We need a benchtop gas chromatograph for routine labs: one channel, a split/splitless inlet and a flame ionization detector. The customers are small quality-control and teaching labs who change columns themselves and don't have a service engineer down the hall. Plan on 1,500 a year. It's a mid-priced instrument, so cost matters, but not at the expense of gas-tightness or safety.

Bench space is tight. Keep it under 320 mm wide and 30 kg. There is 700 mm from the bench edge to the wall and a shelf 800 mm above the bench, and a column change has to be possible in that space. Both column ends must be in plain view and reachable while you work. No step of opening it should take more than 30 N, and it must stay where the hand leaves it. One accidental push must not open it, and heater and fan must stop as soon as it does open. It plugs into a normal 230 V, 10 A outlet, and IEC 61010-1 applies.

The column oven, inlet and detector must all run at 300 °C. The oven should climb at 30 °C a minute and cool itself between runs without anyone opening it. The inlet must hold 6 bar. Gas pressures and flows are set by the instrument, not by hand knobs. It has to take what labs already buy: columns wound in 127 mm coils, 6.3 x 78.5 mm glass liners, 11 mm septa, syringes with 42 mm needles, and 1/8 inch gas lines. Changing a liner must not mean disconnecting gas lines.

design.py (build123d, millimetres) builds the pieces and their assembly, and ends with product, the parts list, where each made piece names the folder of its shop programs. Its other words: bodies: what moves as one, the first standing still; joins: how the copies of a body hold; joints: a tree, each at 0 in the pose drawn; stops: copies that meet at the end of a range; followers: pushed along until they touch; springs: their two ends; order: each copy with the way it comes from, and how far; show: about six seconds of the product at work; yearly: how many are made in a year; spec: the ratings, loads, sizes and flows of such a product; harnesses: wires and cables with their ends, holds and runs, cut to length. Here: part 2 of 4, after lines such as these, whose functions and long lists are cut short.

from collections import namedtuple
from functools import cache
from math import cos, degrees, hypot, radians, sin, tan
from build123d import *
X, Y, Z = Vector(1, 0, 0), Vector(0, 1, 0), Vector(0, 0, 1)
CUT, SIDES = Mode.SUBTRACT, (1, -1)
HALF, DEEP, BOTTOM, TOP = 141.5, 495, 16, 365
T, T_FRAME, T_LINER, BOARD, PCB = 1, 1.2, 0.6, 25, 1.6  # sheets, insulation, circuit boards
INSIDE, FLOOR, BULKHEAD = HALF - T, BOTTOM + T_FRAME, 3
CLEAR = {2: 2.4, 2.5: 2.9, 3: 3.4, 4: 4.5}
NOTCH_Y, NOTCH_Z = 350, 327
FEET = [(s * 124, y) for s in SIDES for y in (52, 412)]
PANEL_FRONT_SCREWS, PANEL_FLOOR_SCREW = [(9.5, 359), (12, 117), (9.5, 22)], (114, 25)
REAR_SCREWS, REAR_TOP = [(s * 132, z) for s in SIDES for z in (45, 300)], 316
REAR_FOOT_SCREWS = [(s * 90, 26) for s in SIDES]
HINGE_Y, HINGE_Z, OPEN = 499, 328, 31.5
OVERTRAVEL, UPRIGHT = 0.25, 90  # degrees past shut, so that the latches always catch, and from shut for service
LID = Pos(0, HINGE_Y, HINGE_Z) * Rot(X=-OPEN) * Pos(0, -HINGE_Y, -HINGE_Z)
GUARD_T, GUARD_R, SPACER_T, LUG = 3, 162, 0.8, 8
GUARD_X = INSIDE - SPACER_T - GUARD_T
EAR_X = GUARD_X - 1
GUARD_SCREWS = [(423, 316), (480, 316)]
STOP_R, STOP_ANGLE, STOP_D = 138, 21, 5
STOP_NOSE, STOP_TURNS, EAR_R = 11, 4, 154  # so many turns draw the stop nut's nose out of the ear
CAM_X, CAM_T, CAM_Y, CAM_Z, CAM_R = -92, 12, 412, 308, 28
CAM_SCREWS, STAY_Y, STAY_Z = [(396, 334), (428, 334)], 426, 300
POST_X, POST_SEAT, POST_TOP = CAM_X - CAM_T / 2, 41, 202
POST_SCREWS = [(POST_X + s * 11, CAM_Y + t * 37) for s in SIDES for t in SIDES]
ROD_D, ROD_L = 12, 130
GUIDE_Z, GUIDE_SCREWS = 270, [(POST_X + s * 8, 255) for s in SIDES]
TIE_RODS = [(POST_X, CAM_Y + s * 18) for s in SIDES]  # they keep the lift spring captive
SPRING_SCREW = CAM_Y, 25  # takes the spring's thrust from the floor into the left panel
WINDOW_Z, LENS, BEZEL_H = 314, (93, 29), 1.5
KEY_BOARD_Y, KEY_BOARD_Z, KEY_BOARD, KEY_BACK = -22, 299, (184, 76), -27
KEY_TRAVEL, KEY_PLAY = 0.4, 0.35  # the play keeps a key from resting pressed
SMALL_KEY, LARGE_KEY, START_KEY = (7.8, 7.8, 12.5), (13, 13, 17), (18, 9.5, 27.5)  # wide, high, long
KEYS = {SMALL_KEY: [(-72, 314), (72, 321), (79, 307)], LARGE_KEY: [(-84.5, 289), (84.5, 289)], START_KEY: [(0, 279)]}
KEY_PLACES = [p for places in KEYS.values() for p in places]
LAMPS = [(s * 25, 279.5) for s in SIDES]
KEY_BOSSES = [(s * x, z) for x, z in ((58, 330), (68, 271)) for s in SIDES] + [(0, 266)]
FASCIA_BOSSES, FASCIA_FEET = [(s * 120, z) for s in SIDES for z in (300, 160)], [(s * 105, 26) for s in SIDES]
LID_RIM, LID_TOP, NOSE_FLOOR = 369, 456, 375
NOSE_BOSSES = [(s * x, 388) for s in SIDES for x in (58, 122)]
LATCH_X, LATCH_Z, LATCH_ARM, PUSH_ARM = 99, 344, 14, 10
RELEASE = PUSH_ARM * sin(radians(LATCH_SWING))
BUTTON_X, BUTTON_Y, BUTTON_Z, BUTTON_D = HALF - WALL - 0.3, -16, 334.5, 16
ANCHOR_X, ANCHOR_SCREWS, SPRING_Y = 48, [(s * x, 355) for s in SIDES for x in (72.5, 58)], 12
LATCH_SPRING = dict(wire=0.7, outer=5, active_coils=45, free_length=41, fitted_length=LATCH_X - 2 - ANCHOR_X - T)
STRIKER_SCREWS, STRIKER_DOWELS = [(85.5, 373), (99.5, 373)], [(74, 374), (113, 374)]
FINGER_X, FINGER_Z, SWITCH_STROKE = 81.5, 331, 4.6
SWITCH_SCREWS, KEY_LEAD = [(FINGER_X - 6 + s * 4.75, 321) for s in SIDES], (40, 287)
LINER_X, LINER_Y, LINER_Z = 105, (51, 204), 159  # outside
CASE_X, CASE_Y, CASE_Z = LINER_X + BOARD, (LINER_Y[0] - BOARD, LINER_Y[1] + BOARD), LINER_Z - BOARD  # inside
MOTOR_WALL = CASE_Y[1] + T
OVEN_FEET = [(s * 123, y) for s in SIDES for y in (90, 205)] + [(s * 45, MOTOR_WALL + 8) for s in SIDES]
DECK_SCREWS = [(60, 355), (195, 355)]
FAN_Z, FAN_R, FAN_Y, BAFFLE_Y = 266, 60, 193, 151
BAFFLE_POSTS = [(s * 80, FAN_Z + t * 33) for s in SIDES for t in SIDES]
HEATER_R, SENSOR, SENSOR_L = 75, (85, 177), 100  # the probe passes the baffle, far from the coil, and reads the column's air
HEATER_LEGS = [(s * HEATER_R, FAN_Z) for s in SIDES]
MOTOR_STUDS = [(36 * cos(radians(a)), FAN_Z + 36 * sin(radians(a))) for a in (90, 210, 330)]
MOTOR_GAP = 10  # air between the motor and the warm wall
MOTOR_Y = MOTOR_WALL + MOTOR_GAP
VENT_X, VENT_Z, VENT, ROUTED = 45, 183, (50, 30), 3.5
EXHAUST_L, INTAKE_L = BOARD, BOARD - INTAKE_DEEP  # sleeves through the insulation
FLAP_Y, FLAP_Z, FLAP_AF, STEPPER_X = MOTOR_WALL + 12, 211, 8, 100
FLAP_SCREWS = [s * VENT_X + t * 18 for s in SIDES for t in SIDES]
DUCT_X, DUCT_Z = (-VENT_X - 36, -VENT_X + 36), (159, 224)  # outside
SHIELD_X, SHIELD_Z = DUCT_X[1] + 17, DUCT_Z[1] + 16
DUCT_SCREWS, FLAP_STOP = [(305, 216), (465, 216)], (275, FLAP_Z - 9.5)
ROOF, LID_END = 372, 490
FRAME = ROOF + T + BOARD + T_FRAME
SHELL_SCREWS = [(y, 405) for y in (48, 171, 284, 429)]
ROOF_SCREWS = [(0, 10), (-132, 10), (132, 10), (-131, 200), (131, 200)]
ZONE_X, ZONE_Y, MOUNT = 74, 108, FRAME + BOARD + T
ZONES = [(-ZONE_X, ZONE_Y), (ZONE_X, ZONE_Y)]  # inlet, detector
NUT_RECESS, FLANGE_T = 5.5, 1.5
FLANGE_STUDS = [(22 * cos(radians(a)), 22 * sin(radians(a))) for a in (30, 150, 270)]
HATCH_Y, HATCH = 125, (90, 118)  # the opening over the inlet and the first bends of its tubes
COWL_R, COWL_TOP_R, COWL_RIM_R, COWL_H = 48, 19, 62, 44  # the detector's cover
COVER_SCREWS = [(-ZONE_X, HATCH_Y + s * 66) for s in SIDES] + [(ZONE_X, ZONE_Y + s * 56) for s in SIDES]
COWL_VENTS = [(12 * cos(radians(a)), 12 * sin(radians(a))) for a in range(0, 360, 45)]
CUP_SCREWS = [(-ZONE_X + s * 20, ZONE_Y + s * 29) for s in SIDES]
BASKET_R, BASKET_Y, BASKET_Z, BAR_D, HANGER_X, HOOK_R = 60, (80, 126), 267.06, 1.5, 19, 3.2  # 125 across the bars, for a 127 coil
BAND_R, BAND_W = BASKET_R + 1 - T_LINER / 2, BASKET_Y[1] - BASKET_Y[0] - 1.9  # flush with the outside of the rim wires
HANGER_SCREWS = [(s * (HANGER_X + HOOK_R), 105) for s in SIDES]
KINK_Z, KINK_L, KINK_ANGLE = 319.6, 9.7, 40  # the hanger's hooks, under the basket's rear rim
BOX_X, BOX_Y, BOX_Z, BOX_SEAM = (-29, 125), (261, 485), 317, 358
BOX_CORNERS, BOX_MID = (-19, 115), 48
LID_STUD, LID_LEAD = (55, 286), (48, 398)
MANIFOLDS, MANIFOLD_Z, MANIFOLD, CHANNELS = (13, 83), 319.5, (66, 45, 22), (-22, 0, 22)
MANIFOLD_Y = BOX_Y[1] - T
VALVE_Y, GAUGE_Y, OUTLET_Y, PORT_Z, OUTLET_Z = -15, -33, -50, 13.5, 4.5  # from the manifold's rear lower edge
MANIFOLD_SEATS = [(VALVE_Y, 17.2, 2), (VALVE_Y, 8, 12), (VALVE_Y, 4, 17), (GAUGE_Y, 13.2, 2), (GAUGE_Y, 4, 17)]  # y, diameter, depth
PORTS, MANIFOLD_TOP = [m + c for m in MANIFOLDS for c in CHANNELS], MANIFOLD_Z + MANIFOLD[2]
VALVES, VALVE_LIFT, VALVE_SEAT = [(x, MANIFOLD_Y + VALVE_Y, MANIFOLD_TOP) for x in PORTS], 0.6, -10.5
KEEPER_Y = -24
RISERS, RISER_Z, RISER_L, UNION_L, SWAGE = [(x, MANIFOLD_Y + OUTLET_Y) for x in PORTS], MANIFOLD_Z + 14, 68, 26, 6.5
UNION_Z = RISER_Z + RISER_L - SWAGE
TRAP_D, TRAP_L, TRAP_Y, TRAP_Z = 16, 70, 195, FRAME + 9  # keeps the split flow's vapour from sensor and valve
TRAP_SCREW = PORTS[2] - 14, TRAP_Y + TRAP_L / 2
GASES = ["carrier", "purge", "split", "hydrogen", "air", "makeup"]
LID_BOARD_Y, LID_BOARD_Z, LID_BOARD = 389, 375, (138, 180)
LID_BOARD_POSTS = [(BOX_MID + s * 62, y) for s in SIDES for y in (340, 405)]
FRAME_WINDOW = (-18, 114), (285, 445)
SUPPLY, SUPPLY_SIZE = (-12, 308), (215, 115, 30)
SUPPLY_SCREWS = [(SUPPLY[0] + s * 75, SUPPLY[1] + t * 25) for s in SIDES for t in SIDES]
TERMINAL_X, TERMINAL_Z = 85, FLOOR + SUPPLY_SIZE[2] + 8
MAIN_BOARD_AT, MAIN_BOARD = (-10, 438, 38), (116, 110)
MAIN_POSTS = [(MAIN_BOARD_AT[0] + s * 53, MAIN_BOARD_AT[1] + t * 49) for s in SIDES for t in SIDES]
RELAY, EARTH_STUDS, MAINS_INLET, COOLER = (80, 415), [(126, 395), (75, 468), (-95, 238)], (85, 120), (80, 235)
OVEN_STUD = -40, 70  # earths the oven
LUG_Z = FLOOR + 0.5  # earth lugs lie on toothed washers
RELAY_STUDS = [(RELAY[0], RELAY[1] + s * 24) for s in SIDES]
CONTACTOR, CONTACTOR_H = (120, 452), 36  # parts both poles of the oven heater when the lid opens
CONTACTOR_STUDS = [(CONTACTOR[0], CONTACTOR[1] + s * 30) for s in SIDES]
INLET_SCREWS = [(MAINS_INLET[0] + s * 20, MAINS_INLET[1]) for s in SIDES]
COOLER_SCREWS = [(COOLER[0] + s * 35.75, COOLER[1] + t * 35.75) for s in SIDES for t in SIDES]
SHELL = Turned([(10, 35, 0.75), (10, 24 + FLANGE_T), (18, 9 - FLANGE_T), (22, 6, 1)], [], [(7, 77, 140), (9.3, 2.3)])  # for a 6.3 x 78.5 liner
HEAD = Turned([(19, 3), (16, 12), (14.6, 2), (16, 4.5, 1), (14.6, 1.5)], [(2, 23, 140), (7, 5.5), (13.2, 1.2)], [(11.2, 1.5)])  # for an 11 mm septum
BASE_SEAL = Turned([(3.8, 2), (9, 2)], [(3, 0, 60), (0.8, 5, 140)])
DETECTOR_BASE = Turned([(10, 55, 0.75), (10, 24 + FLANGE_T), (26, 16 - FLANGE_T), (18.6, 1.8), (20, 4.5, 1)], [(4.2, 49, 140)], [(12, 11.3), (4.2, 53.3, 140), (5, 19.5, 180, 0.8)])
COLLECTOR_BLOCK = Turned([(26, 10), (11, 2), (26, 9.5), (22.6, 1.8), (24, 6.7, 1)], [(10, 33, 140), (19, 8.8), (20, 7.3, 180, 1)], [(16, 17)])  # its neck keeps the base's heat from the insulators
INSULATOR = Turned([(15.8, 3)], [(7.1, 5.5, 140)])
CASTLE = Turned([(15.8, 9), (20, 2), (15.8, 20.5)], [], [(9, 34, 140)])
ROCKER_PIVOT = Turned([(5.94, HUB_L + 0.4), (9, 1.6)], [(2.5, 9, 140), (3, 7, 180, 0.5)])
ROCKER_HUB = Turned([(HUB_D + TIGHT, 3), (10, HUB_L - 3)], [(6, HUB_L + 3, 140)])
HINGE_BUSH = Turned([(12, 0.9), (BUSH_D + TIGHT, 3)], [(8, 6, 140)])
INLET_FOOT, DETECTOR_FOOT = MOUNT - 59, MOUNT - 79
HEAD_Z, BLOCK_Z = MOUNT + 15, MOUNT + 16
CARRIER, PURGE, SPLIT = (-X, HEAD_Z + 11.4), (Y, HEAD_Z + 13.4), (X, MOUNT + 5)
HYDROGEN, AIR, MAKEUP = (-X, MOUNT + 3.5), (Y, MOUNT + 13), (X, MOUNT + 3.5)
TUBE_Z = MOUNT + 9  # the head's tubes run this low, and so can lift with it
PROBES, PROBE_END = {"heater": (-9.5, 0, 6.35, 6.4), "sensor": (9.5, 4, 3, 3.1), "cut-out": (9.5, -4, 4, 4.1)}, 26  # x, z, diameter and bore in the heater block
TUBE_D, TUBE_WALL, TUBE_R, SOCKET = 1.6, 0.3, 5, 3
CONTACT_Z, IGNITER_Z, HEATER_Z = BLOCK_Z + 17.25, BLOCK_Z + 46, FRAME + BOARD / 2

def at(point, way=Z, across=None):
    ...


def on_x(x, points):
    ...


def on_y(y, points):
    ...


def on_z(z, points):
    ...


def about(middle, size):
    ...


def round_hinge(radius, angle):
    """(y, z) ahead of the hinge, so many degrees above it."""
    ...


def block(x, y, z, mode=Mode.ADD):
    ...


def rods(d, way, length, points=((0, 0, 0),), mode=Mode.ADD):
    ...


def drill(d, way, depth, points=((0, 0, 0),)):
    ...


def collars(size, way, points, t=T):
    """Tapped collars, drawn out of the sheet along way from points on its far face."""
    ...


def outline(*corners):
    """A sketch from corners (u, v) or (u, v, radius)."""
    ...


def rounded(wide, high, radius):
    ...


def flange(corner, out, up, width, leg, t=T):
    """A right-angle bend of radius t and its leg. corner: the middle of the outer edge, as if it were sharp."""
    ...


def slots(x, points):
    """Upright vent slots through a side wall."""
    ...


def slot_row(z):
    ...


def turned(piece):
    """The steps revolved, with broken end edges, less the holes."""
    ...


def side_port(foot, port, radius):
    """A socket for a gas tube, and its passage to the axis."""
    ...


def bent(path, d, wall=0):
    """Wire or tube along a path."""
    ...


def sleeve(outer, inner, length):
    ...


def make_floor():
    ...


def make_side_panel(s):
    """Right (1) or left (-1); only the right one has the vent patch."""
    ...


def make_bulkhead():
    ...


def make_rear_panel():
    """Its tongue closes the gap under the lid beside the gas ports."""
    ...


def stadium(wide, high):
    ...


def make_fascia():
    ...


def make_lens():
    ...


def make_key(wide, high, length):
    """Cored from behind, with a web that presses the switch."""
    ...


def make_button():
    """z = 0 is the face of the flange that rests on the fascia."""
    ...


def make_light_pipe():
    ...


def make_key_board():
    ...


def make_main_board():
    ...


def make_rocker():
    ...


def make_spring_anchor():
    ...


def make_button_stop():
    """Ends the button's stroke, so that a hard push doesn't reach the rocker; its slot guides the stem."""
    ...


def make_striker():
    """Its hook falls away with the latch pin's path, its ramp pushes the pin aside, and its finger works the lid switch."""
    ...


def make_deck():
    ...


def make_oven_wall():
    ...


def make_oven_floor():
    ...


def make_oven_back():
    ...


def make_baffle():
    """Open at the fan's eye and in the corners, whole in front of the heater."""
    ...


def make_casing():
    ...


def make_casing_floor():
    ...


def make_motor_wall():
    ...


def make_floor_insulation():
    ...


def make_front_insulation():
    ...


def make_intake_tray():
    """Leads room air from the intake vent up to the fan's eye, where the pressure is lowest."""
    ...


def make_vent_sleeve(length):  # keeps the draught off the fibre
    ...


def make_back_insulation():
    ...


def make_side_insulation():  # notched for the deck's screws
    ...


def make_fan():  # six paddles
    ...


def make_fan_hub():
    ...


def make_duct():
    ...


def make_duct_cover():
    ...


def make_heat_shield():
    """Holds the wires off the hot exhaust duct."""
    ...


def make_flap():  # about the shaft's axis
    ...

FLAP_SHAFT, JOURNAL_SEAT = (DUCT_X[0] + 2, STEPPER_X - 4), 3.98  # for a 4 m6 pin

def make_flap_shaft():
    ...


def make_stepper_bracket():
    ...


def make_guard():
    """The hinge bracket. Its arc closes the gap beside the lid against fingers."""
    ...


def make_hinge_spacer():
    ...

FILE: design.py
def make_follower_rod():
    with BuildPart() as part:
        rods(ROD_D, Z, ROD_L)
    return part.part


def make_follower_guide():
    """Takes the cam's drag off the post, and stops the follower when the cam leaves it."""
    t = 2
    with BuildPart() as part:
        block(about(POST_X, 32), (CAM_Y - 24, DEEP - 2 * t), (GUIDE_Z - t, GUIDE_Z))
        flange((POST_X, DEEP, GUIDE_Z), Y, -Z, 32, 23, t)
        drill(16.5, -Z, t, [(POST_X, CAM_Y, GUIDE_Z)])
        drill(CLEAR[4], -Z, t, on_z(GUIDE_Z, TIE_RODS))
        drill(CLEAR[4], -Y, t, on_y(DEEP, GUIDE_SCREWS))
    return part.part


def make_spring(spring):
    return sleeve(spring["outer"], spring["outer"] - 2 * spring["wire"], spring["fitted_length"])


# ---- Lid
def ear(stop):
    """A quadrant whose slot runs on the guard's stud. With stop, the slot is wide over the working swing and at upright, for the stop nut's nose."""
    start, slack = 180 - STOP_ANGLE, degrees(0.3 / STOP_R)
    with BuildSketch() as sketch:
        add(outline((366, FRAME - 6), (340, 374), (340, 170), (457, 170), (484, 272), (484, 315), (HINGE_Y + LUG - 1, HINGE_Z - LUG + 1, 3), (HINGE_Y + LUG - 1, HINGE_Z + LUG - 2, 3), (484, 345), (484, FRAME - 6)))
        with Locations((HINGE_Y, HINGE_Z)):
            Circle(EAR_R, mode=Mode.INTERSECT)
        for swing, d in [(UPRIGHT, STOP_D)] + [(OPEN, STOP_NOSE)] * stop:
            SlotArc(Edge.make_circle(STOP_R, Plane((HINGE_Y, HINGE_Z)), start - OVERTRAVEL + slack, start + swing - slack), d + 0.6, mode=CUT)
        if stop:
            with Locations(round_hinge(STOP_R, STOP_ANGLE - UPRIGHT)):
                Circle(STOP_NOSE / 2 + 0.3, mode=CUT)
    return sketch.face()


def make_lid_frame():
    t, under, step = T_FRAME, FRAME - T_FRAME, 338
    with BuildPart() as part:
        block(about(0, 2 * INSIDE - 4 * t), (2 * t, step), (under, FRAME))
        block(about(0, 2 * EAR_X - 4 * t), (step, LID_END - 4), (under, FRAME))
        flange((0, 0, FRAME), -Y, -Z, 264, FRAME - LID_RIM + 2, t)
        for s in SIDES:
            flange((s * INSIDE, 172, under), s * X, Z, 324, 14, t)
            collars(2.5, -s * X, on_x(s * INSIDE, SHELL_SCREWS[:3]), t)
            flange((s * EAR_X, 425, FRAME), s * X, -Z, 118, 6, t)
            extrude(Plane.YZ.offset(s * EAR_X) * ear(s < 0), t, -s * X)
            drill(6.1, -s * X, t, [(s * EAR_X, HINGE_Y, HINGE_Z)])
            drill(5.4, Y, t, [(s * x, 0, z) for x, z in STRIKER_SCREWS])
            collars(2.5, Y, [(s * x, 0, z) for x, z in STRIKER_DOWELS], t)
        drill(4, Y, t, on_y(0, NOSE_BOSSES))
        drill(4.2, Z, t, on_z(under, ROOF_SCREWS))
        collars(3, -Z, on_z(FRAME, [TRAP_SCREW]), t)
        for x, y in ZONES:
            block(about(x, 34), (y - 20, y + PROBE_END + 2), (under, FRAME), CUT)
        block(*FRAME_WINDOW, (under, FRAME), CUT)
    return part.part


def make_shell_bracket():
    with BuildPart() as part:
        block((-22, -2), about(0, 18), (0, T))
        flange((0, 0, 0), X, Z, 18, 13)
        collars(2.5, -X, [(0, 0, SHELL_SCREWS[3][1] - FRAME)])
    return part.part


def make_lid_shell():
    skirt, end = NOTCH_Z + 4, LID_END - 2
    with BuildPart() as part:
        block(about(0, 2 * HALF - 4), (0.3, end), (LID_TOP - T, LID_TOP))
        flange((0, LID_END, LID_TOP), Y, -Z, 2 * EAR_X - 5, LID_TOP - skirt)
        for s in SIDES:
            flange((s * HALF, (0.3 + end - 1) / 2, LID_TOP), s * X, -Z, end - 1.3, 6)
            with BuildSketch(Plane.YZ.offset(s * INSIDE)):
                add(outline((0.3, LID_TOP - 6), (0.3, LID_RIM), (NOTCH_Y + 2, LID_RIM), (NOTCH_Y + 2, skirt, 9), (end - 1, skirt), (end - 1, LID_TOP - 6)))
            extrude(amount=s * T)
            slots(s * HALF, slot_row(388.5))
            drill(CLEAR[2.5], s * X, T, on_x(s * INSIDE, SHELL_SCREWS))
        block(about(BOX_MID, 136), (end, LID_END), (skirt, 343), CUT)  # for the gas ports
        with BuildSketch(Plane.XY.offset(LID_TOP)):  # over inlet and detector
            with Locations((-ZONE_X, HATCH_Y)):
                RectangleRounded(*HATCH, 10)
            with Locations(ZONES[1]):
                Circle(COWL_R - T)
        extrude(amount=-T, mode=CUT)
        collars(3, -Z, on_z(LID_TOP, COVER_SCREWS))
    return part.part


def make_inlet_cover():
    with BuildPart() as part:
        with BuildSketch(Plane.XY.offset(LID_TOP)):
            with Locations((-ZONE_X, HATCH_Y)):
                RectangleRounded(HATCH[0] + 14, HATCH[1] + 28, 12)
        extrude(amount=T)
        drill(26, Z, T, on_z(LID_TOP, ZONES[:1]))
        drill(CLEAR[3], Z, T, on_z(LID_TOP, COVER_SCREWS[:2]))
    return part.part


def cowl_profile():
    """The inside of the detector's cover, from its top, which lies on z = 0, out to its rim."""
    return FilletPolyline((5, T), (COWL_TOP_R, T), (COWL_R, COWL_H), (COWL_RIM_R, COWL_H), radius=3).wire()


def make_detector_cover():
    """A chimney: air from the lid's slots rises through it, round the hot detector."""
    inside = cowl_profile()
    with BuildPart() as part:
        with BuildSketch(Plane.XZ):
            add(Face(inside.offset_2d(T, side=Side.RIGHT)))
        revolve(axis=Axis.Z)
        drill(5, Z, T, on_z(0, COWL_VENTS))
        drill(CLEAR[3], -Z, T, [(0, y - ZONE_Y, COWL_H) for _, y in COVER_SCREWS[2:]])
    return part.part


def make_roof():
    with BuildPart() as part:
        block(about(0, 276), (5, 208), (ROOF, ROOF + T))
        flange((0, 210, ROOF), Y, Z, 240, 24)
        drill(CLEAR[3], Z, T, on_z(ROOF, ROOF_SCREWS + [(-ZONE_X, 148)]))
        drill(20, Z, T, on_z(ROOF, ZONES))
        collars(3, Z, on_z(ROOF, CUP_SCREWS))
        collars(4, Z, on_z(ROOF, HANGER_SCREWS))
    return part.part


def nut_recesses():
    return [Pos(*p, BOARD) * stadium(24, 24) for p in ZONES]


def make_roof_insulation():
    """It fits closely round inlet and detector, which keeps the oven's air in."""
    with BuildPart() as part:
        block(about(0, 252), (15, 207), (0, BOARD))
        drill(10.2, Z, BOARD, on_z(0, ZONES))
        extrude(nut_recesses(), -NUT_RECESS, mode=CUT)
        drill(9, Z, BOARD, on_z(0, CUP_SCREWS + HANGER_SCREWS))
    return part.part


def make_gasket():
    """Four ropes of glass fibre braided side by side."""
    with BuildPart() as part:
        with BuildLine() as loop:
            FilletPolyline((-113.5, 32.5), (113.5, 32.5), (113.5, 187.5), (-113.5, 187.5), radius=25, close=True)
        with BuildSketch(Plane.YZ.shift_origin((0, 32.5, 0))):
            with Locations((0, -2.5)):
                Rectangle(22, 5)
            with Locations(*[(u, -5.5) for u in (-9, -3, 3, 9)]):
                SlotOverall(11, 7, rotation=90)
        sweep(path=loop.wire())
    return part.part


def tabs(x, y, low, high):
    """Corner tabs that fold from the side walls behind a box's front wall."""
    for edge, side in ((x[0], -X), (x[1], X)):
        flange((edge, y + T + 0.1, (low + high) / 2), -Y, -side, high - low, 17)


def make_box_pan():
    (left, right), (front, back), high = BOX_X, BOX_Y, BOX_SEAM - BOX_Z
    with BuildPart() as part:
        block((left + 2, right - 2), (front + 2, back - 2), (BOX_Z, BOX_Z + T))
        for y, out in ((front, -Y), (back, Y)):
            flange((BOX_MID, y, BOX_Z), out, Z, right - left - 5, high)
            drill(CLEAR[3], -out, T, [(x, y, 351) for x in BOX_CORNERS])
        for x, out in ((left, -X), (right, X)):
            flange((x, (front + back) / 2, BOX_Z), out, Z, back - front - 6.2, high)
        tabs(BOX_X, front, 321, 339)
        drill(3.1, Y, 3 * T, [(x, front, 329) for x in BOX_CORNERS])
        drill(CLEAR[4], Y, T, [(BOX_MID - 5, front, 352)])
        block((BOX_MID + 1, BOX_MID + 6), (front, front + T), (BOX_SEAM - 3, BOX_SEAM), CUT)
        vents = [(x, y) for x in range(-16, 110, 7) for y in (269, 276, 413, 420)] + [(x, y) for x in (96, 103) for y in range(283, 325, 7)]
        drill(3.5, Z, T, on_z(BOX_Z, vents))
        drill(CLEAR[3], Z, T, on_z(BOX_Z, [LID_STUD]))
        drill(4.2, Z, T, on_z(BOX_Z, LID_BOARD_POSTS))
        drill(22, Z, T, on_z(BOX_Z, [LID_LEAD]))
        drill(14, -Y, T, [(x, back, MANIFOLD_Z + PORT_Z) for x in PORTS])
        drill(CLEAR[3], -Y, T, [(m + s * 11, back, MANIFOLD_Z + 6) for m in MANIFOLDS for s in SIDES])
    return part.part


def make_box_hood():
    (left, right), (front, back), top = (BOX_X[0] + 1.2, BOX_X[1] - 1.2), (BOX_Y[0] + T, BOX_Y[1] - T), FRAME - T_FRAME
    with BuildPart() as part:
        block((left + 2, right - 2), (front + 2, back - 2), (top - T, top))
        for y, out in ((front, -Y), (back, Y)):
            flange((BOX_MID, y, top), out, -Z, right - left - 5, top - 345)
            collars(3, -out, [(x, y, 351) for x in BOX_CORNERS])
        for x, out in ((left, -X), (right, X)):
            flange((x, (front + back) / 2, top), out, -Z, back - front - 6.2, top - 345)
        tabs((left, right), front, 361, 390)
        drill(3.1, Y, 3 * T, [(x, front, 370) for x in BOX_CORNERS])
        collars(4, Y, [(BOX_MID - 5, front, 352)])
        block(*FRAME_WINDOW, (top - T, top), CUT)
    return part.part


def make_cam_carrier():
    t, (front, back), right, top = T_FRAME, (BOX_Y[0] + 2, 446), BOX_X[0] - 1.5, FRAME - T_FRAME
    with BuildPart() as part:
        block((CAM_X + 2 * t, right), (front + 2 * t, back), (BOX_Z, BOX_Z + t))
        flange(((CAM_X + 3 + right) / 2, front, BOX_Z), -Y, Z, right - CAM_X - 3, top - 1 - BOX_Z, t)
        flange((CAM_X, (front + 3 + back) / 2, BOX_Z), -X, Z, back - front - 3, top - 2 * t - BOX_Z, t)
        flange((CAM_X + t, (front + 3 + back) / 2, top), Z, -X, back - front - 3, 20, t)
        collars(4, X, on_x(CAM_X, CAM_SCREWS), t)
        drill(3.5, Z, t, [(-36, y, BOX_Z) for y in (293, 304)])
    return part.part


def make_cam_rib():
    """Carries the spring's thrust from the cam across to the hinge ear."""
    t, left, middle = T_FRAME, T_FRAME - EAR_X, 373
    with BuildPart() as part:
        block((left + 2 * t, CAM_X - 2 * t), (CAM_Y, CAM_Y + t), about(middle, 40))
        for x, out in ((left, -X), (CAM_X, X)):
            flange((x, CAM_Y, middle), out, Y, 40, 16, t)
    return part.part


def hanger_path():
    """A long U whose ends run along the roof and round two screws. The basket's rear rim hangs in a kink of each leg, and leans on the bow."""
    back, eye, z = BASKET_Y[1] + 2, HANGER_SCREWS[0][1], ROOF - 1
    kink, bow = Vector(0, back, KINK_Z), Vector(0, back, 211)
    crest = kink - Y.rotate(Axis.X, -KINK_ANGLE) * KINK_L
    with BuildLine() as path:
        ThreePointArc(bow - X * HANGER_X, bow + (bow - crest).normalized() * HANGER_X, bow + X * HANGER_X)
        for s in SIDES:
            FilletPolyline([X * s * HANGER_X + p for p in (bow, crest, kink, (0, back, z), (0, eye, z))], radius=2)
            ThreePointArc((s * HANGER_X, eye, z), (s * (HANGER_X + HOOK_R), eye - HOOK_R, z), (s * (HANGER_X + 2 * HOOK_R), eye, z))
            Line((s * (HANGER_X + 2 * HOOK_R), eye, z), (s * (HANGER_X + 2 * HOOK_R), eye + 5, z))
    return path.wire()


def make_hanger():
    return bent(hanger_path(), 2)


def make_basket_band():
    with BuildPart() as part:
        add(sleeve(2 * BAND_R + T_LINER, 2 * BAND_R - T_LINER, BAND_W))
        block((0, BAND_R + 1), about(0, 0.1), (0, BAND_W), CUT)
    return part.part


def make_basket_ring():
    return Solid.make_torus(BASKET_R, 1)


def make_basket_bar():
    with BuildPart() as part:
        rods(BAR_D, Z, BASKET_Y[1] - BASKET_Y[0] + 2)
    return part.part


def make_inlet_cup():
    with BuildPart() as part:
        with BuildSketch(Plane.XZ):
            add(outline((4.5, 0), (20, 0, 2.8), (20, 23), (19.2, 23), (19.2, 0.8, 2), (4.5, 0.8)))
        revolve(axis=Axis.Z)
    return part.part


def make_cup_ears():
    ears = [(x + ZONE_X, y - ZONE_Y) for x, y in CUP_SCREWS]
    reach = hypot(*ears[0])
    with BuildPart() as part:
        with BuildSketch(Plane((0, 0, 0), x_dir=(*ears[0], 0), z_dir=Z)):
            add(outline((reach + 5, -4.5, 4), (reach + 5, 4.5, 4), (0, 24.5, 20), (-reach - 5, 4.5, 4), (-reach - 5, -4.5, 4), (0, -24.5, 20)))
            Circle(15, mode=CUT)
        extrude(amount=T)
        drill(CLEAR[3], Z, T, on_z(0, ears))
    return part.part


def make_cup_insulation():
    return sleeve(31.5, 17, 20)


# ---- Inlet and detector
def make_zone_mount():
    with BuildPart() as part:
        block(about(0, 58), about(0, 60), (MOUNT - FRAME - T, MOUNT - FRAME))
        for s in SIDES:
            flange((s * 31, 0, MOUNT - FRAME), s * X, -Z, 60, MOUNT - FRAME - 2)
            flange((s * 30, 0, 0), -Z, s * X, 60, 15)
        drill(10.3, Z, MOUNT - FRAME)
        drill(3, -Z, T, on_z(MOUNT - FRAME, FLANGE_STUDS))
    return part.part


def make_zone_flange():
    """Brazed to inlet or detector and nutted to the mount, it takes the spanners' torque."""
    with BuildPart() as part:
        add(sleeve(54, 10.2, FLANGE_T))
        drill(CLEAR[3], Z, FLANGE_T, on_z(0, FLANGE_STUDS))
    return part.part


def make_zone_insulation():
    with BuildPart() as part:
        block(about(0, 57.6), about(0, 60), (0, BOARD))
        extrude(rounded(33, 39, ROUTED), BOARD, mode=CUT)
        block(about(0, 27), (0, 30), (0, BOARD), CUT)
    return part.part


def make_heater_block():
    with BuildPart() as part:
        block(about(0, 30), about(0, 36), about(0, BOARD))
        drill(10.1, Z, BOARD, [(0, 0, -BOARD / 2)])
        for x, z, _, bore in PROBES.values():
            out = -Z if z < 0 else Z
            drill(bore, -Y, 36, [(x, 18, z)])
            drill(2.5, -Z, BOARD, [(x, 8, BOARD / 2)])
            drill(3, -out, BOARD / 2 - abs(z), [out * BOARD / 2 + (x, 8, 0)])
    return part.part


def make_inlet_shell():
    with BuildPart() as part:
        add(turned(SHELL))
        side_port(INLET_FOOT, SPLIT, 9)
    return part.part


def make_inlet_head():
    with BuildPart() as part:
        add(turned(HEAD))
        for port in (CARRIER, PURGE):
            side_port(HEAD_Z, port, 8)
    return part.part


def make_base_seal():
    """The groove leads the split flow out under the liner."""
    with BuildPart() as part:
        add(turned(BASE_SEAL))
        with BuildSketch(Plane.XY.offset(4)):
            SlotOverall(7.2, 1)
        extrude(amount=-0.5, mode=CUT)
    return part.part


def make_liner():
    return sleeve(6.3, 4, 78.5)


def make_septum():
    with BuildPart() as part:
        rods(11, Z, 3)
    return part.part


def make_detector_base():
    with BuildPart() as part:
        add(turned(DETECTOR_BASE))
        for port in (HYDROGEN, AIR, MAKEUP):
            side_port(DETECTOR_FOOT, port, 13)
    return part.part


def make_collector_block():
    with BuildPart() as part:
        add(turned(COLLECTOR_BLOCK))
        drill(5, Y, 13, [(0, 0, CONTACT_Z - BLOCK_Z)])
    return part.part


def make_castle():
    with BuildPart() as part:
        add(turned(CASTLE))
        drill(5, Y, 8, [(0, 0, IGNITER_Z - BLOCK_Z - 21.5)])
    return part.part


def tube_path(name):
    """From a side port to its union; the split flow passes the trap on its way."""
    def port(zone, side, radius, *corners):
        way, z = side
        return [Vector(*ZONES[zone], z) + way * (radius - SOCKET), *on_z(z, corners)]

    def union(k, z, *corners):
        return [*on_z(z, [*corners, RISERS[k]]), (*RISERS[k], UNION_Z + UNION_L - SWAGE)]

    left = -ZONE_X - 22
    return FilletPolyline({
        "carrier": port(0, CARRIER, 8, (left, ZONE_Y), (left, 135)) + union(0, TUBE_Z, (left, 165), (left, 240), (PORTS[0], 240)),
        "purge": port(0, PURGE, 8, (-ZONE_X, 135)) + union(1, TUBE_Z, (-ZONE_X, 165), (-ZONE_X, 215), (PORTS[1], 215)),
        "split": port(0, SPLIT, 9, (PORTS[2], ZONE_Y), (PORTS[2], 140)) + on_x(PORTS[2], [(175, TRAP_Z), (TRAP_Y + SWAGE, TRAP_Z)]),
        "vent": on_x(PORTS[2], [(TRAP_Y + TRAP_L - SWAGE, TRAP_Z), (290, TRAP_Z)]) + union(2, TUBE_Z, (PORTS[2], 330)),
        "hydrogen": port(1, HYDROGEN, 13, (46, ZONE_Y), (46, 200)) + union(3, HYDROGEN[1], (PORTS[3], 240)),
        "air": port(1, AIR, 13, (ZONE_X, 200)) + union(4, AIR[1], (PORTS[4], 240)),
        "makeup": port(1, MAKEUP, 13, (PORTS[5], ZONE_Y)) + union(5, MAKEUP[1])}[name], radius=TUBE_R).wire()


def make_tube(name):
    return bent(tube_path(name), TUBE_D, TUBE_WALL)


def make_riser():
    return sleeve(TUBE_D, TUBE_D - 2 * TUBE_WALL, RISER_L)


def make_manifold():
    """Three channels, each from a rear port through a valve and past a pressure sensor to an elbow in front. Restrictors screw in behind the elbows."""
    wide, long, high = MANIFOLD
    with BuildPart() as part:
        block(about(0, wide), (-long, 0), (0, high))
        for y, d, depth in MANIFOLD_SEATS:
            drill(d, -Z, depth, [(x, y, high) for x in CHANNELS])
        for d, depth in ((3, 13), (7, 9.5), (8, 8)):
            drill(d, -Y, depth, [(x, 0, PORT_Z) for x in CHANNELS])
        for d, depth in ((4.2, long + VALVE_Y + 2), (5, 11)):
            drill(d, Y, depth, [(x, -long, OUTLET_Z) for x in CHANNELS])
        for way, y, z in ((-Z, KEEPER_Y, high), (-Y, 0, 6)):
            drill(2.5, way, 10, [(s * 11, y, z) for s in SIDES])
            drill(3, way, 8, [(s * 11, y, z) for s in SIDES])
    return part.part


def make_keeper():
    with BuildPart() as part:
        block(about(0, MANIFOLD[0]), (-43, -3), (0, 1.5))
        for y, d in ((VALVE_Y, 14.4), (GAUGE_Y, 10.4)):
            drill(d, Z, 1.5, [(x, y, 0) for x in CHANNELS])
        drill(CLEAR[3], Z, 1.5, [(s * 11, KEEPER_Y, 0) for s in SIDES])
    return part.part


# ---- Bought parts
@cache
def screw(d, length, head, high):
    with BuildPart() as part:
        rods(head, Z, high)
        fillet(part.edges().sort_by(Axis.Z)[-1], 0.7 * high)
        rods(d, -Z, length)
        for x, y in ((0.9 * d, 0.2 * d), (0.2 * d, 0.9 * d)):
            block(about(0, x), about(0, y), (0.45 * high, high), CUT)
    return part.part


def pan(d, length):  # ISO 7045
    return screw(d, length, *{2: (4, 1.6), 3: (5.6, 2.4), 4: (8, 3.1), 2.9: (5.5, 2.4), 3.5: (6.6, 2.9)}[d])


def button_head(d, length):  # ISO 7380
    return screw(d, length, *{2.5: (4.7, 1.4), 3: (5.7, 1.65), 4: (7.6, 2.2)}[d])


def nut(d, flats, high):
    with BuildPart() as part:
        hexagon(flats, 0, high)
        drill(d, Z, high)
    return part.part


def hexagon(flats, low, high):
    with BuildSketch(Plane.XY.offset(low)) as sketch:
        RegularPolygon(flats / 2, 6, major_radius=False)
    extrude(sketch.sketch, high - low)


def stack(*lengths, bore=0, hexagon_on=None):
    """A round part from (diameter, from, to) along z; hexagon_on: (across flats, from, to)."""
    with BuildPart() as part:
        for d, low, high in lengths:
            rods(d, Z, high - low, [(0, 0, low)])
        if hexagon_on:
            hexagon(*hexagon_on)
        if bore:
            drill(bore, Z, 400, [(0, 0, -200)])
    return part.part


def make_foot():
    with BuildPart() as part:
        add(Solid.make_cone(11.5, 13, BOTTOM))
        fillet(part.edges().sort_by(Axis.Z)[0], 2)
        drill(CLEAR[4], Z, BOTTOM)
        drill(10, Z, BOTTOM - 6)
    return part.part


def make_rivet():
    with BuildPart() as part:
        with BuildSketch(Plane.XZ):
            add(outline((0, 1.8), (0, -3.9), (2.6, -3.9, 1.7), (2.6, -2.1), (1.5, -2.1), (1.5, 0), (2.6, 0), (2.6, 1.8, 1.7)))
        revolve(axis=Axis.Z)
    return part.part


def make_ferrule():
    with BuildPart() as part:
        with BuildSketch(Plane.XZ):
            add(outline((0.25, 0), (1.7, 0), (1.7, 1.2), (0.6, 3.1), (0.25, 3.1)))
        revolve(axis=Axis.Z)
    return part.part


def make_elbow():
    """z = 0 is the manifold's face; the tube enters along x."""
    with BuildPart() as part:
        block((-4, 5), about(0, 8), (0, 9))
        rods(5, -Z, 5)
        rods(7, X, 11, [(5, 0, 5)])
        drill(1.6, Z, 10.8, [(0, 0, -5)])
        drill(1, X, 16, [(0, 0, 5)])
        drill(TUBE_D, -X, SWAGE, [(16, 0, 5)])
    return part.part


def in_line(length, d=0):
    """A fitting with a compression nut for 1/16 inch tube at each end."""
    with BuildPart() as part:
        rods(5, Z, length)
        rods(d, Z, length - 20, [(0, 0, 10)]) if d else hexagon(8, 10, length - 10)
        for low, mouth, way in ((0, 0, Z), (length - 8, length, -Z)):
            hexagon(8, low, low + 8)
            drill(TUBE_D, way, SWAGE, [(0, 0, mouth)])
        drill(1.2, Z, length)
    return part.part


def make_trap_clip():
    with BuildPart() as part:
        rods(TRAP_D + 2 * T, Y, 12, [(0, -6, TRAP_Z - FRAME)])
        block((-19, 0), about(0, 12), (0, 2 * T))
        drill(TRAP_D, Y, 12, [(0, -6, TRAP_Z - FRAME)])
        drill(CLEAR[3], Z, 2 * T, [(TRAP_SCREW[0] - PORTS[2], 0, 0)])
    return part.part


def make_valve():
    """Gas enters at the waist, and leaves past the needle's seat through the nose."""
    port = PORT_Z - MANIFOLD[2]
    with BuildPart() as part:
        add(stack((3.98, -15, -12), (7.98, -12, port - 1.5), (6.5, port - 1.5, port + 1.5), (7.98, port + 1.5, 0), (17, -2, 0), (14, 0, LID_BOARD_Z - MANIFOLD_TOP)))
        drill(2, Y, 8, [(0, -4, port)])
        for d, way, depth in ((1.2, -Z, 5), (5, Z, 4), (3.02, Z, 12 + VALVE_LIFT)):
            drill(d, way, depth, [(0, 0, VALVE_SEAT)])
    return part.part


def make_switch_body():
    with BuildPart() as part:
        block(about(0, 6), about(0, 6), (0, 3.5))
        drill(3.6, -Z, 0.5 + KEY_TRAVEL, [(0, 0, 3.5)])
    return part.part


def make_lid_switch():
    with BuildPart() as part:
        block(about(FINGER_X - 6, 20), (BULKHEAD - 8, BULKHEAD), (318, 328))
        drill(2.2, -Y, 8, on_y(BULKHEAD, SWITCH_SCREWS))
        drill(3.1, -Z, SWITCH_STROKE + 1.1, [(FINGER_X, -1, 328)])
    return part.part


def make_display():
    with BuildPart() as part:
        block(about(0, 98), about(0, 36), (0, 9))
    return part.part


def make_motor():
    with BuildPart() as part:
        with BuildSketch():
            RegularPolygon(50, 3, rotation=90)
            fillet(vertices(), 7)
        extrude(amount=3)
        rods(56, Z, 62)
        drill(CLEAR[4], Z, 3, [(x, z - FAN_Z, 0) for x, z in MOTOR_STUDS])
        drill(6.1, Z, 40)
    return part.part


def make_motor_shaft():
    reach = MOTOR_Y - FAN_Y + 37
    with BuildPart() as part:
        rods(5.99, Z, reach + 40, [(0, 0, -reach)])
        block(about(0, 6), (2.5, 3), (-reach, 12 - reach), CUT)
    return part.part


def make_heater():
    with BuildPart() as part:
        add(Solid.make_torus(HEATER_R, 4, Plane((0, FAN_Y - 10, FAN_Z), z_dir=Y)))
        rods(11, Y, LINER_Y[1] - T - FAN_Y + 16, on_y(FAN_Y - 16, HEATER_LEGS))
        rods(6, Y, BOARD + 10, on_y(LINER_Y[1] - T, HEATER_LEGS))
    return part.part


def make_stepper():
    with BuildPart() as part:
        extrude(stadium(36, 8), 1)
        rods(20, Z, 26)
        drill(CLEAR[3], Z, 1, [(s * 14, 0, 0) for s in SIDES])
        drill(3.1, Z, 15)
    return part.part


def make_stepper_shaft():
    with BuildPart() as part:
        rods(3, Z, 29, [(0, 0, -14)])
        block((1, 2), about(0, 3), (-14, -4), CUT)
    return part.part


def make_supply():
    with BuildPart() as part:
        block(about(SUPPLY[0], SUPPLY_SIZE[0]), about(SUPPLY[1], SUPPLY_SIZE[1]), (FLOOR, FLOOR + SUPPLY_SIZE[2]))
        drill(4, Z, 7, on_z(FLOOR, SUPPLY_SCREWS))
        for y, wide in ((SUPPLY[1] + 30, 30), (SUPPLY[1] - 30, 20)):  # terminal blocks
            block(about(TERMINAL_X, 12), about(y, wide), (FLOOR, TERMINAL_Z))
    return part.part


def make_relay():
    with BuildPart() as part:
        block(about(0, 44), about(0, 58), (0, 23))
        for s in SIDES:
            block(about(0, 14), (s * 17, s * 29), (3, 23), CUT)
        drill(CLEAR[4], Z, 3, [(0, y - RELAY[1], 0) for _, y in RELAY_STUDS])
    return part.part


def make_contactor():
    with BuildPart() as part:
        block(about(0, 32), about(0, 46), (0, CONTACTOR_H))
        block(about(0, 20), about(0, 70), (0, 3))
        drill(CLEAR[4], Z, 3, [(0, y - CONTACTOR[1], 0) for _, y in CONTACTOR_STUDS])
    return part.part


def make_boot_tie():
    with BuildPart() as part:
        extrude(Pos(0, 0, -18) * rounded(33, 53, 1.2), -3.6)
        block((16, 21), about(0, 6), (-23, -16.6))
        block(about(0, 30.5), about(0, 50.5), (-23, -16), CUT)
    return part.part


def make_inlet_boot():
    with BuildPart() as part:
        block(about(0, 30.5), about(0, 50.5), (-50, -10))
        block(about(0, 27.5), about(0, 47.5), (-48.5, -10), CUT)
        block(about(0, 25), about(0, 8), (-50, -10), CUT)
    return part.part


def make_mains_inlet():
    """IEC 60320 C14, with switch and fuse drawer; z = 0 is the panel's outside."""
    with BuildPart() as part:
        block(about(0, 48), about(0, 54), (0, 2.5))
        block(about(0, 27.5), about(0, 47.5), (-28, 2.5))
        block(about(0, 19), (10, 22), (2.5, 6))
        block(about(0, 24), (-21, -4.5), (-14, 2.5), CUT)
        for x, y in ((-7, -14.5), (7, -14.5), (0, -10.5)):
            block(about(x, 2), about(y, 4), (-14, 0))
        drill(CLEAR[3], Z, 2.5, [(x - MAINS_INLET[0], 0, 0) for x, _ in INLET_SCREWS])
    return part.part


def make_cooler():
    with BuildPart() as part:
        with BuildSketch():
            RectangleRounded(80, 80, 4)
        extrude(amount=25)
        drill(76, Z, 25)
        rods(34, Z, 25)
        add([Pos(0, 0, 23) * sleeve(d + 3, d, 2) for d in (43, 54, 65)])
        for x, y in ((78, 3), (3, 78)):
            block(about(0, x), about(0, y), (22, 25))
        drill(4, Z, 25, [(x - COOLER[0], z - COOLER[1], 0) for x, z in COOLER_SCREWS])
    return part.part


def make_tie_mount(barb=False):
    with BuildPart() as part:
        if barb:
            add([stack((4.7, -T, 0)), Solid.make_cone(2.8, 1.5, 4, Plane((0, 0, -T), z_dir=-Z))])
        block(about(0, 19), about(0, 19), (0, 1.2))
        block(about(0, 9), about(0, 9), (1.2, 4.5))
        block(about(0, 5), about(0, 9), (1.2, 3), CUT)
    return part.part


# ---- Places
LID_UP, LID_BACK = Z.rotate(Axis.X, -OPEN), Y.rotate(Axis.X, -OPEN)


def seated(shape, way, points, frame=Location()):
    return [frame * at(p, way) * shape for p in points]


def both_sides(shape, x, points, frame=Location(), inward=1):
    return [frame * at(p, inward * s * X) * shape for s in SIDES for p in on_x(s * x, points)]


def inlet(z):
    return LID * Pos(*ZONES[0], z)


def detector(z):
    return LID * Pos(*ZONES[1], z)


def under_both(shape, z):
    """The same piece on the inlet's foot and on the detector's."""
    return [inlet(INLET_FOOT + z) * shape, detector(DETECTOR_FOOT + z) * shape]


def probes(name, length):
    """The same probe in both heater blocks."""
    u, z, d, _ = PROBES[name]
    return seated(stack((d, 0, length)), -Y, [(x + u, y + PROBE_END, HEATER_Z + z) for x, y in ZONES], LID)


def outlet(gas):
    return LID * at((PORTS[GASES.index(gas)], MANIFOLD_Y - MANIFOLD[1] + 5.5, MANIFOLD_Z + OUTLET_Z), -Y)


def in_lid(point):
    return tuple((LID * Pos(point)).position)


# Cable tie mounts: the piece under it, its place, which way is up, and the way of the wires
TIES = [("Bulkhead-1", (KEY_LEAD[0], BULKHEAD + T, 235), Y, Z), ("Bulkhead-1", (KEY_LEAD[0], BULKHEAD + T, 90), Y, Z),
        *[("Floor-1", (x, y, FLOOR), Z, Y) for x, y in ((45, 70), (90, 180), (115, 290))], ("Floor-1", (70, 376, FLOOR), Z, X)]
SHIELD_TIES = [*[((SHIELD_X, y, 185), X, Z) for y in (335, 385, 440)], ((-VENT_X, 355, SHIELD_Z), Z, Y)]
LID_TIES = [(-50, 255, FRAME), (-50, 205, FRAME), (90, 255, FRAME), (90, 215, FRAME), (122, 235, FRAME)]

if __name__ == "__main__":
    keys = {size: make_key(*size) for size in KEYS}
    guard, spacer, striker, rocker, anchor, side_insulation, flap = make_guard(), make_hinge_spacer(), make_striker(), make_rocker(), make_spring_anchor(), make_side_insulation(), make_flap()
    manifold, keeper, elbow, ring, bar, tie_mount = make_manifold(), make_keeper(), make_elbow(), make_basket_ring(), make_basket_bar(), make_tie_mount()
    zone_mount, zone_insulation, heater_block, shell_bracket, cup_insulation = make_zone_mount(), make_zone_insulation(), make_heater_block(), make_shell_bracket(), make_cup_insulation()

    button_stop, restrictor = make_button_stop(), stack((5, -4, 0), bore=1)
    insulator, light_pipe, grommet = turned(INSULATOR), make_light_pipe(), stack((25, 0, 2), (22, -T, 0), (25, -T - 2, -T), bore=17)
    push_mount, zone_flange, stop = make_tie_mount(barb=True), make_zone_flange(), round_hinge(STOP_R, STOP_ANGLE)
    block_screw, flange_studs = stack((3, -6, 0)), [(x + u, y + v) for x, y in ZONES for u, v in FLANGE_STUDS]
    basket = LID * at((0, BASKET_Y[0], BASKET_Z), Y, -Z)
    assembly = Compound(children=[
        Location() * make_floor(),  # Floor-1
        Location() * make_side_panel(1),  # Right panel-1
        Location() * make_side_panel(-1),  # Left panel-1
        Location() * make_bulkhead(),  # Bulkhead-1
        Location() * make_rear_panel(),  # Rear panel-1
        Location() * make_heat_shield(),  # Heat shield-1
        *seated(make_foot(), Z, on_z(0, FEET)),  # Foot
        *seated(pan(4, 10), -Z, on_z(BOTTOM - 6, FEET)),  # Foot screw
        *both_sides(button_head(2.5, 5), HALF, PANEL_FRONT_SCREWS + [PANEL_FLOOR_SCREW]),  # Panel screw
        *seated(button_head(2.5, 5), -X, on_x(-HALF, [SPRING_SCREW])),  # Thrust screw
        *seated(pan(3, 6), Y, on_y(DEEP + T, REAR_FOOT_SCREWS + REAR_SCREWS)),  # Rear screw
        Location() * make_fascia(),  # Fascia-1
        Location() * make_lens(),  # Lens-1
        *seated(pan(3.5, 32), Y, on_y(BULKHEAD + T, FASCIA_BOSSES) + on_y(BULKHEAD + T + T_FRAME, FASCIA_FEET)),  # Fascia screw
        *[at(p, -Y, X) * keys[SMALL_KEY] for p in on_y(KEY_BACK, KEYS[SMALL_KEY])],  # Small key
        *[at(p, -Y, X) * keys[LARGE_KEY] for p in on_y(KEY_BACK, KEYS[LARGE_KEY])],  # Large key
        *[at(p, -Y, X) * keys[START_KEY] for p in on_y(KEY_BACK, KEYS[START_KEY])],  # Start key
        *[Pos(p) * light_pipe for p in on_y(-50.7, LAMPS)],  # Light pipe
        at((0, KEY_BOARD_Y + PCB, KEY_BOARD_Z), -Y, X) * make_key_board(),  # Key board-1
        *seated(make_switch_body(), -Y, on_y(KEY_BOARD_Y, KEY_PLACES)),  # Key switch
        *seated(stack((3.5, 3, 5)), -Y, on_y(KEY_BOARD_Y, KEY_PLACES)),  # Key plunger
        at((0, KEY_BOARD_Y, WINDOW_Z), -Y, X) * make_display(),  # Display-1
        *seated(pan(2.9, 9.5), Y, on_y(KEY_BOARD_Y + PCB, KEY_BOSSES[:2])),  # Upper board screw
        *seated(pan(2.9, 22), Y, on_y(KEY_BOARD_Y + PCB, KEY_BOSSES[2:])),  # Lower board screw
        *both_sides(make_button(), BUTTON_X, [(BUTTON_Y, BUTTON_Z)]),  # Release button
        *[at((s * (BUTTON_X - 1.5 - RELEASE), BULKHEAD, BUTTON_Z), -Y, s * X) * button_stop for s in SIDES],  # Button stop
        *[at((s * LATCH_X, BULKHEAD + T + 0.2, LATCH_Z), Y, Z) * rocker for s in SIDES],  # Rocker
        *seated(turned(ROCKER_HUB), Y, [(s * LATCH_X, BULKHEAD + T + 0.2, LATCH_Z) for s in SIDES]),  # Rocker hub
        *seated(turned(ROCKER_PIVOT), Y, [(s * LATCH_X, BULKHEAD + T, LATCH_Z) for s in SIDES]),  # Rocker pivot
        *seated(button_head(3, 6), -Y, [(s * LATCH_X, BULKHEAD, LATCH_Z) for s in SIDES]),  # Pivot screw
        *seated(stack((4, -22.5, -0.7), (2.8, -0.7, 0.7), (4, 0.7, 2.5)), Y, [(s * LATCH_X, SPRING_Y, LATCH_Z + LATCH_ARM) for s in SIDES]),  # Latch pin
        *seated(stack((4, 0, 26)), -Y, [(s * LATCH_X, BULKHEAD + T + 3.2, LATCH_Z - PUSH_ARM) for s in SIDES]),  # Push pin
        *[at((s * ANCHOR_X, BULKHEAD + T, ANCHOR_SCREWS[0][1]), Y, s * X) * anchor for s in SIDES],  # Spring anchor
        *seated(button_head(3, 5), -Y, on_y(BULKHEAD, ANCHOR_SCREWS)),  # Anchor screw
        *both_sides(make_spring(LATCH_SPRING), ANCHOR_X + T, [(SPRING_Y, LATCH_Z + LATCH_ARM)]),  # Latch spring
        Location() * make_lid_switch(),  # Lid switch-1
        Pos(FINGER_X, -1, 0) * stack((3, 327, FINGER_Z + 2.2)),  # Switch plunger-1
        *seated(pan(2, 10), -Y, on_y(BULKHEAD - 8, SWITCH_SCREWS)),  # Switch screw
        at((KEY_LEAD[0], BULKHEAD, KEY_LEAD[1]), -Y) * grommet,  # Grommet-1
        Location() * make_casing(),  # Casing-1
        Location() * make_casing_floor(),  # Casing floor-1
        Location() * make_motor_wall(),  # Motor wall-1
        *seated(pan(3, 6), -Z, on_z(BOTTOM, OVEN_FEET)),  # Oven screw
        Location() * make_floor_insulation(),  # Floor insulation-1
        Location() * make_front_insulation(),  # Front insulation-1
        Location() * make_back_insulation(),  # Back insulation-1
        Location() * make_intake_tray(),  # Intake tray-1
        at((VENT_X, CASE_Y[1], VENT_Z), -Y, X) * make_vent_sleeve(INTAKE_L),  # Intake sleeve-1
        at((-VENT_X, CASE_Y[1], VENT_Z), -Y, X) * make_vent_sleeve(EXHAUST_L),  # Exhaust sleeve-1
        *[Pos(x, 0, 0) * side_insulation for x in (LINER_X, -CASE_X)],  # Side insulation
        Location() * make_deck(),  # Deck-1
        Location() * make_oven_wall(),  # Oven wall-1
        Location() * make_oven_floor(),  # Oven floor-1
        Location() * make_oven_back(),  # Oven back-1
        *both_sides(button_head(3, 5), CASE_X + 2, DECK_SCREWS),  # Deck screw
        Location() * make_baffle(),  # Baffle-1
        *seated(sleeve(7.1, 4, LINER_Y[1] - BAFFLE_Y - T), -Y, on_y(LINER_Y[1], BAFFLE_POSTS)),  # Baffle post
        *seated(pan(4, 8), -Y, on_y(BAFFLE_Y, BAFFLE_POSTS)),  # Baffle screw
        Location() * make_heater(),  # Oven heater-1
        *seated(nut(6, 10, 3), Y, on_y(MOTOR_WALL, HEATER_LEGS)),  # Heater nut
        *seated(stack((11, 0, 4), (8.7, -0.9, 0), bore=6), Y, on_y(MOTOR_WALL, [SENSOR])),  # Sensor nut
        *seated(stack((3, -SENSOR_L, 0), (6, -5, 0), hexagon_on=(10, 0, 5)), Y, on_y(MOTOR_WALL + 4, [SENSOR])),  # Oven sensor
        at((0, MOTOR_Y, FAN_Z), Y, -X) * make_motor(),  # Fan motor-1
        at((0, MOTOR_Y, FAN_Z), Y, -X) * make_motor_shaft(),  # Motor shaft-1
        *seated(stack((4, 0, 20)), Y, on_y(CASE_Y[1], MOTOR_STUDS)),  # Motor stud
        *seated(sleeve(8, 4.3, MOTOR_GAP), Y, on_y(MOTOR_WALL, MOTOR_STUDS)),  # Motor spacer
        *seated(nut(4, 7, 3.2), Y, on_y(MOTOR_Y + 3, MOTOR_STUDS)),  # Motor nut
        *seated(stack((4, 0, 10)), Y, on_y(CASE_Y[1], [OVEN_STUD])),  # Oven earth stud
        *seated(sleeve(8, 4.3, 0.5), Y, on_y(MOTOR_WALL, [OVEN_STUD])),  # Oven lock washer
        *seated(nut(4, 7, 3.2), Y, on_y(MOTOR_WALL + 1.5, [OVEN_STUD])),  # Oven earth nut
        at((0, FAN_Y + T, FAN_Z), -Y, Z) * make_fan(),  # Fan-1
        at((0, FAN_Y, FAN_Z), -Y, Z) * make_fan_hub(),  # Fan hub-1
        Pos(0, FAN_Y - 33, FAN_Z + 8.5) * stack((4, -6, 0)),  # Hub screw-1
        Location() * make_duct(),  # Duct-1
        Location() * make_duct_cover(),  # Duct cover-1
        *[at(p, out) * pan(3, 5) for x, out in ((DUCT_X[0] - T, -X), (DUCT_X[1] + T, X)) for p in on_x(x, DUCT_SCREWS)],  # Duct screw
        *seated(pan(3, 12), -X, on_x(DUCT_X[0], [FLAP_STOP])),  # Flap stop
        Pos(0, FLAP_Y, FLAP_Z) * make_flap_shaft(),  # Flap shaft-1
        at((FLAP_SHAFT[0] + 7, FLAP_Y, FLAP_Z), -X) * stack((4, 0, 12)),  # Flap journal-1
        *[Pos(s * VENT_X, FLAP_Y, FLAP_Z) * flap for s in SIDES],  # Flap
        *seated(pan(3, 12), Z, [(x, FLAP_Y, FLAP_Z + FLAP_AF / 2) for x in FLAP_SCREWS]),  # Flap screw
        Pos(FLAP_SHAFT[1] - 5, FLAP_Y, FLAP_Z + 4) * stack((3, -3, 0)),  # Shaft screw-1
        Location() * make_stepper_bracket(),  # Stepper bracket-1
        at((STEPPER_X + T, FLAP_Y, FLAP_Z), X, Z) * make_stepper(),  # Stepper-1
        at((STEPPER_X + T, FLAP_Y, FLAP_Z), X, Z) * make_stepper_shaft(),  # Stepper shaft-1
        *seated(pan(3, 5), X, [(STEPPER_X + 2, FLAP_Y, FLAP_Z + s * 14) for s in SIDES]),  # Stepper screw
        Location() * make_supply(),  # Power supply-1
        *seated(pan(4, 6), -Z, on_z(BOTTOM, SUPPLY_SCREWS + POST_SCREWS)),  # Floor screw
        Pos(*RELAY, FLOOR) * make_relay(),  # Relay-1
        Pos(*CONTACTOR, FLOOR) * make_contactor(),  # Contactor-1
        *seated(stack((4, 0, 10)), Z, on_z(BOTTOM, RELAY_STUDS + EARTH_STUDS + CONTACTOR_STUDS)),  # Floor stud
        *seated(sleeve(8, 4.3, LUG_Z - FLOOR), Z, on_z(FLOOR, EARTH_STUDS)),  # Lock washer
        *seated(nut(4, 7, 3.2), Z, on_z(FLOOR + 3, RELAY_STUDS) + on_z(LUG_Z + 1, EARTH_STUDS) + on_z(FLOOR + 3, CONTACTOR_STUDS)),  # Stud nut
        Pos(MAIN_BOARD_AT) * make_main_board(),  # Main board-1
        *seated(sleeve(4.2, 3, MAIN_BOARD_AT[2] - BOTTOM), Z, on_z(BOTTOM, MAIN_POSTS)),  # Main post
        *seated(pan(3, 6), Z, on_z(MAIN_BOARD_AT[2] + PCB, MAIN_POSTS)),  # Main board screw
        at((MAINS_INLET[0], DEEP + T, MAINS_INLET[1]), Y, -X) * make_mains_inlet(),  # Mains inlet-1
        at((MAINS_INLET[0], DEEP + T, MAINS_INLET[1]), Y, -X) * make_inlet_boot(),  # Inlet boot-1
        at((MAINS_INLET[0], DEEP + T, MAINS_INLET[1]), Y, -X) * make_boot_tie(),  # Boot tie-1
        *seated(pan(3, 6), Y, on_y(DEEP + T + 2.5, INLET_SCREWS)),  # Inlet screw
        at((COOLER[0], DEEP, COOLER[1]), -Y, X) * make_cooler(),  # Cooling fan-1
        *seated(pan(4, 10), Y, on_y(DEEP + T, COOLER_SCREWS)),  # Cooling fan screw
        *[at(p, up, along) * tie_mount for _, p, up, along in TIES],  # Tie mount
        *[at(*place) * push_mount for place in SHIELD_TIES],  # Shield tie mount
        *[Plane.YZ.offset(x) * guard for x in (GUARD_X, -GUARD_X - GUARD_T)],  # Guard
        *[Plane.YZ.offset(x) * spacer for x in (INSIDE - SPACER_T, -INSIDE)],  # Hinge spacer
        *both_sides(button_head(4, 5), HALF, GUARD_SCREWS),  # Guard screw
        *both_sides(turned(HINGE_BUSH), GUARD_X - 0.9, [(HINGE_Y, HINGE_Z)]),  # Hinge bush
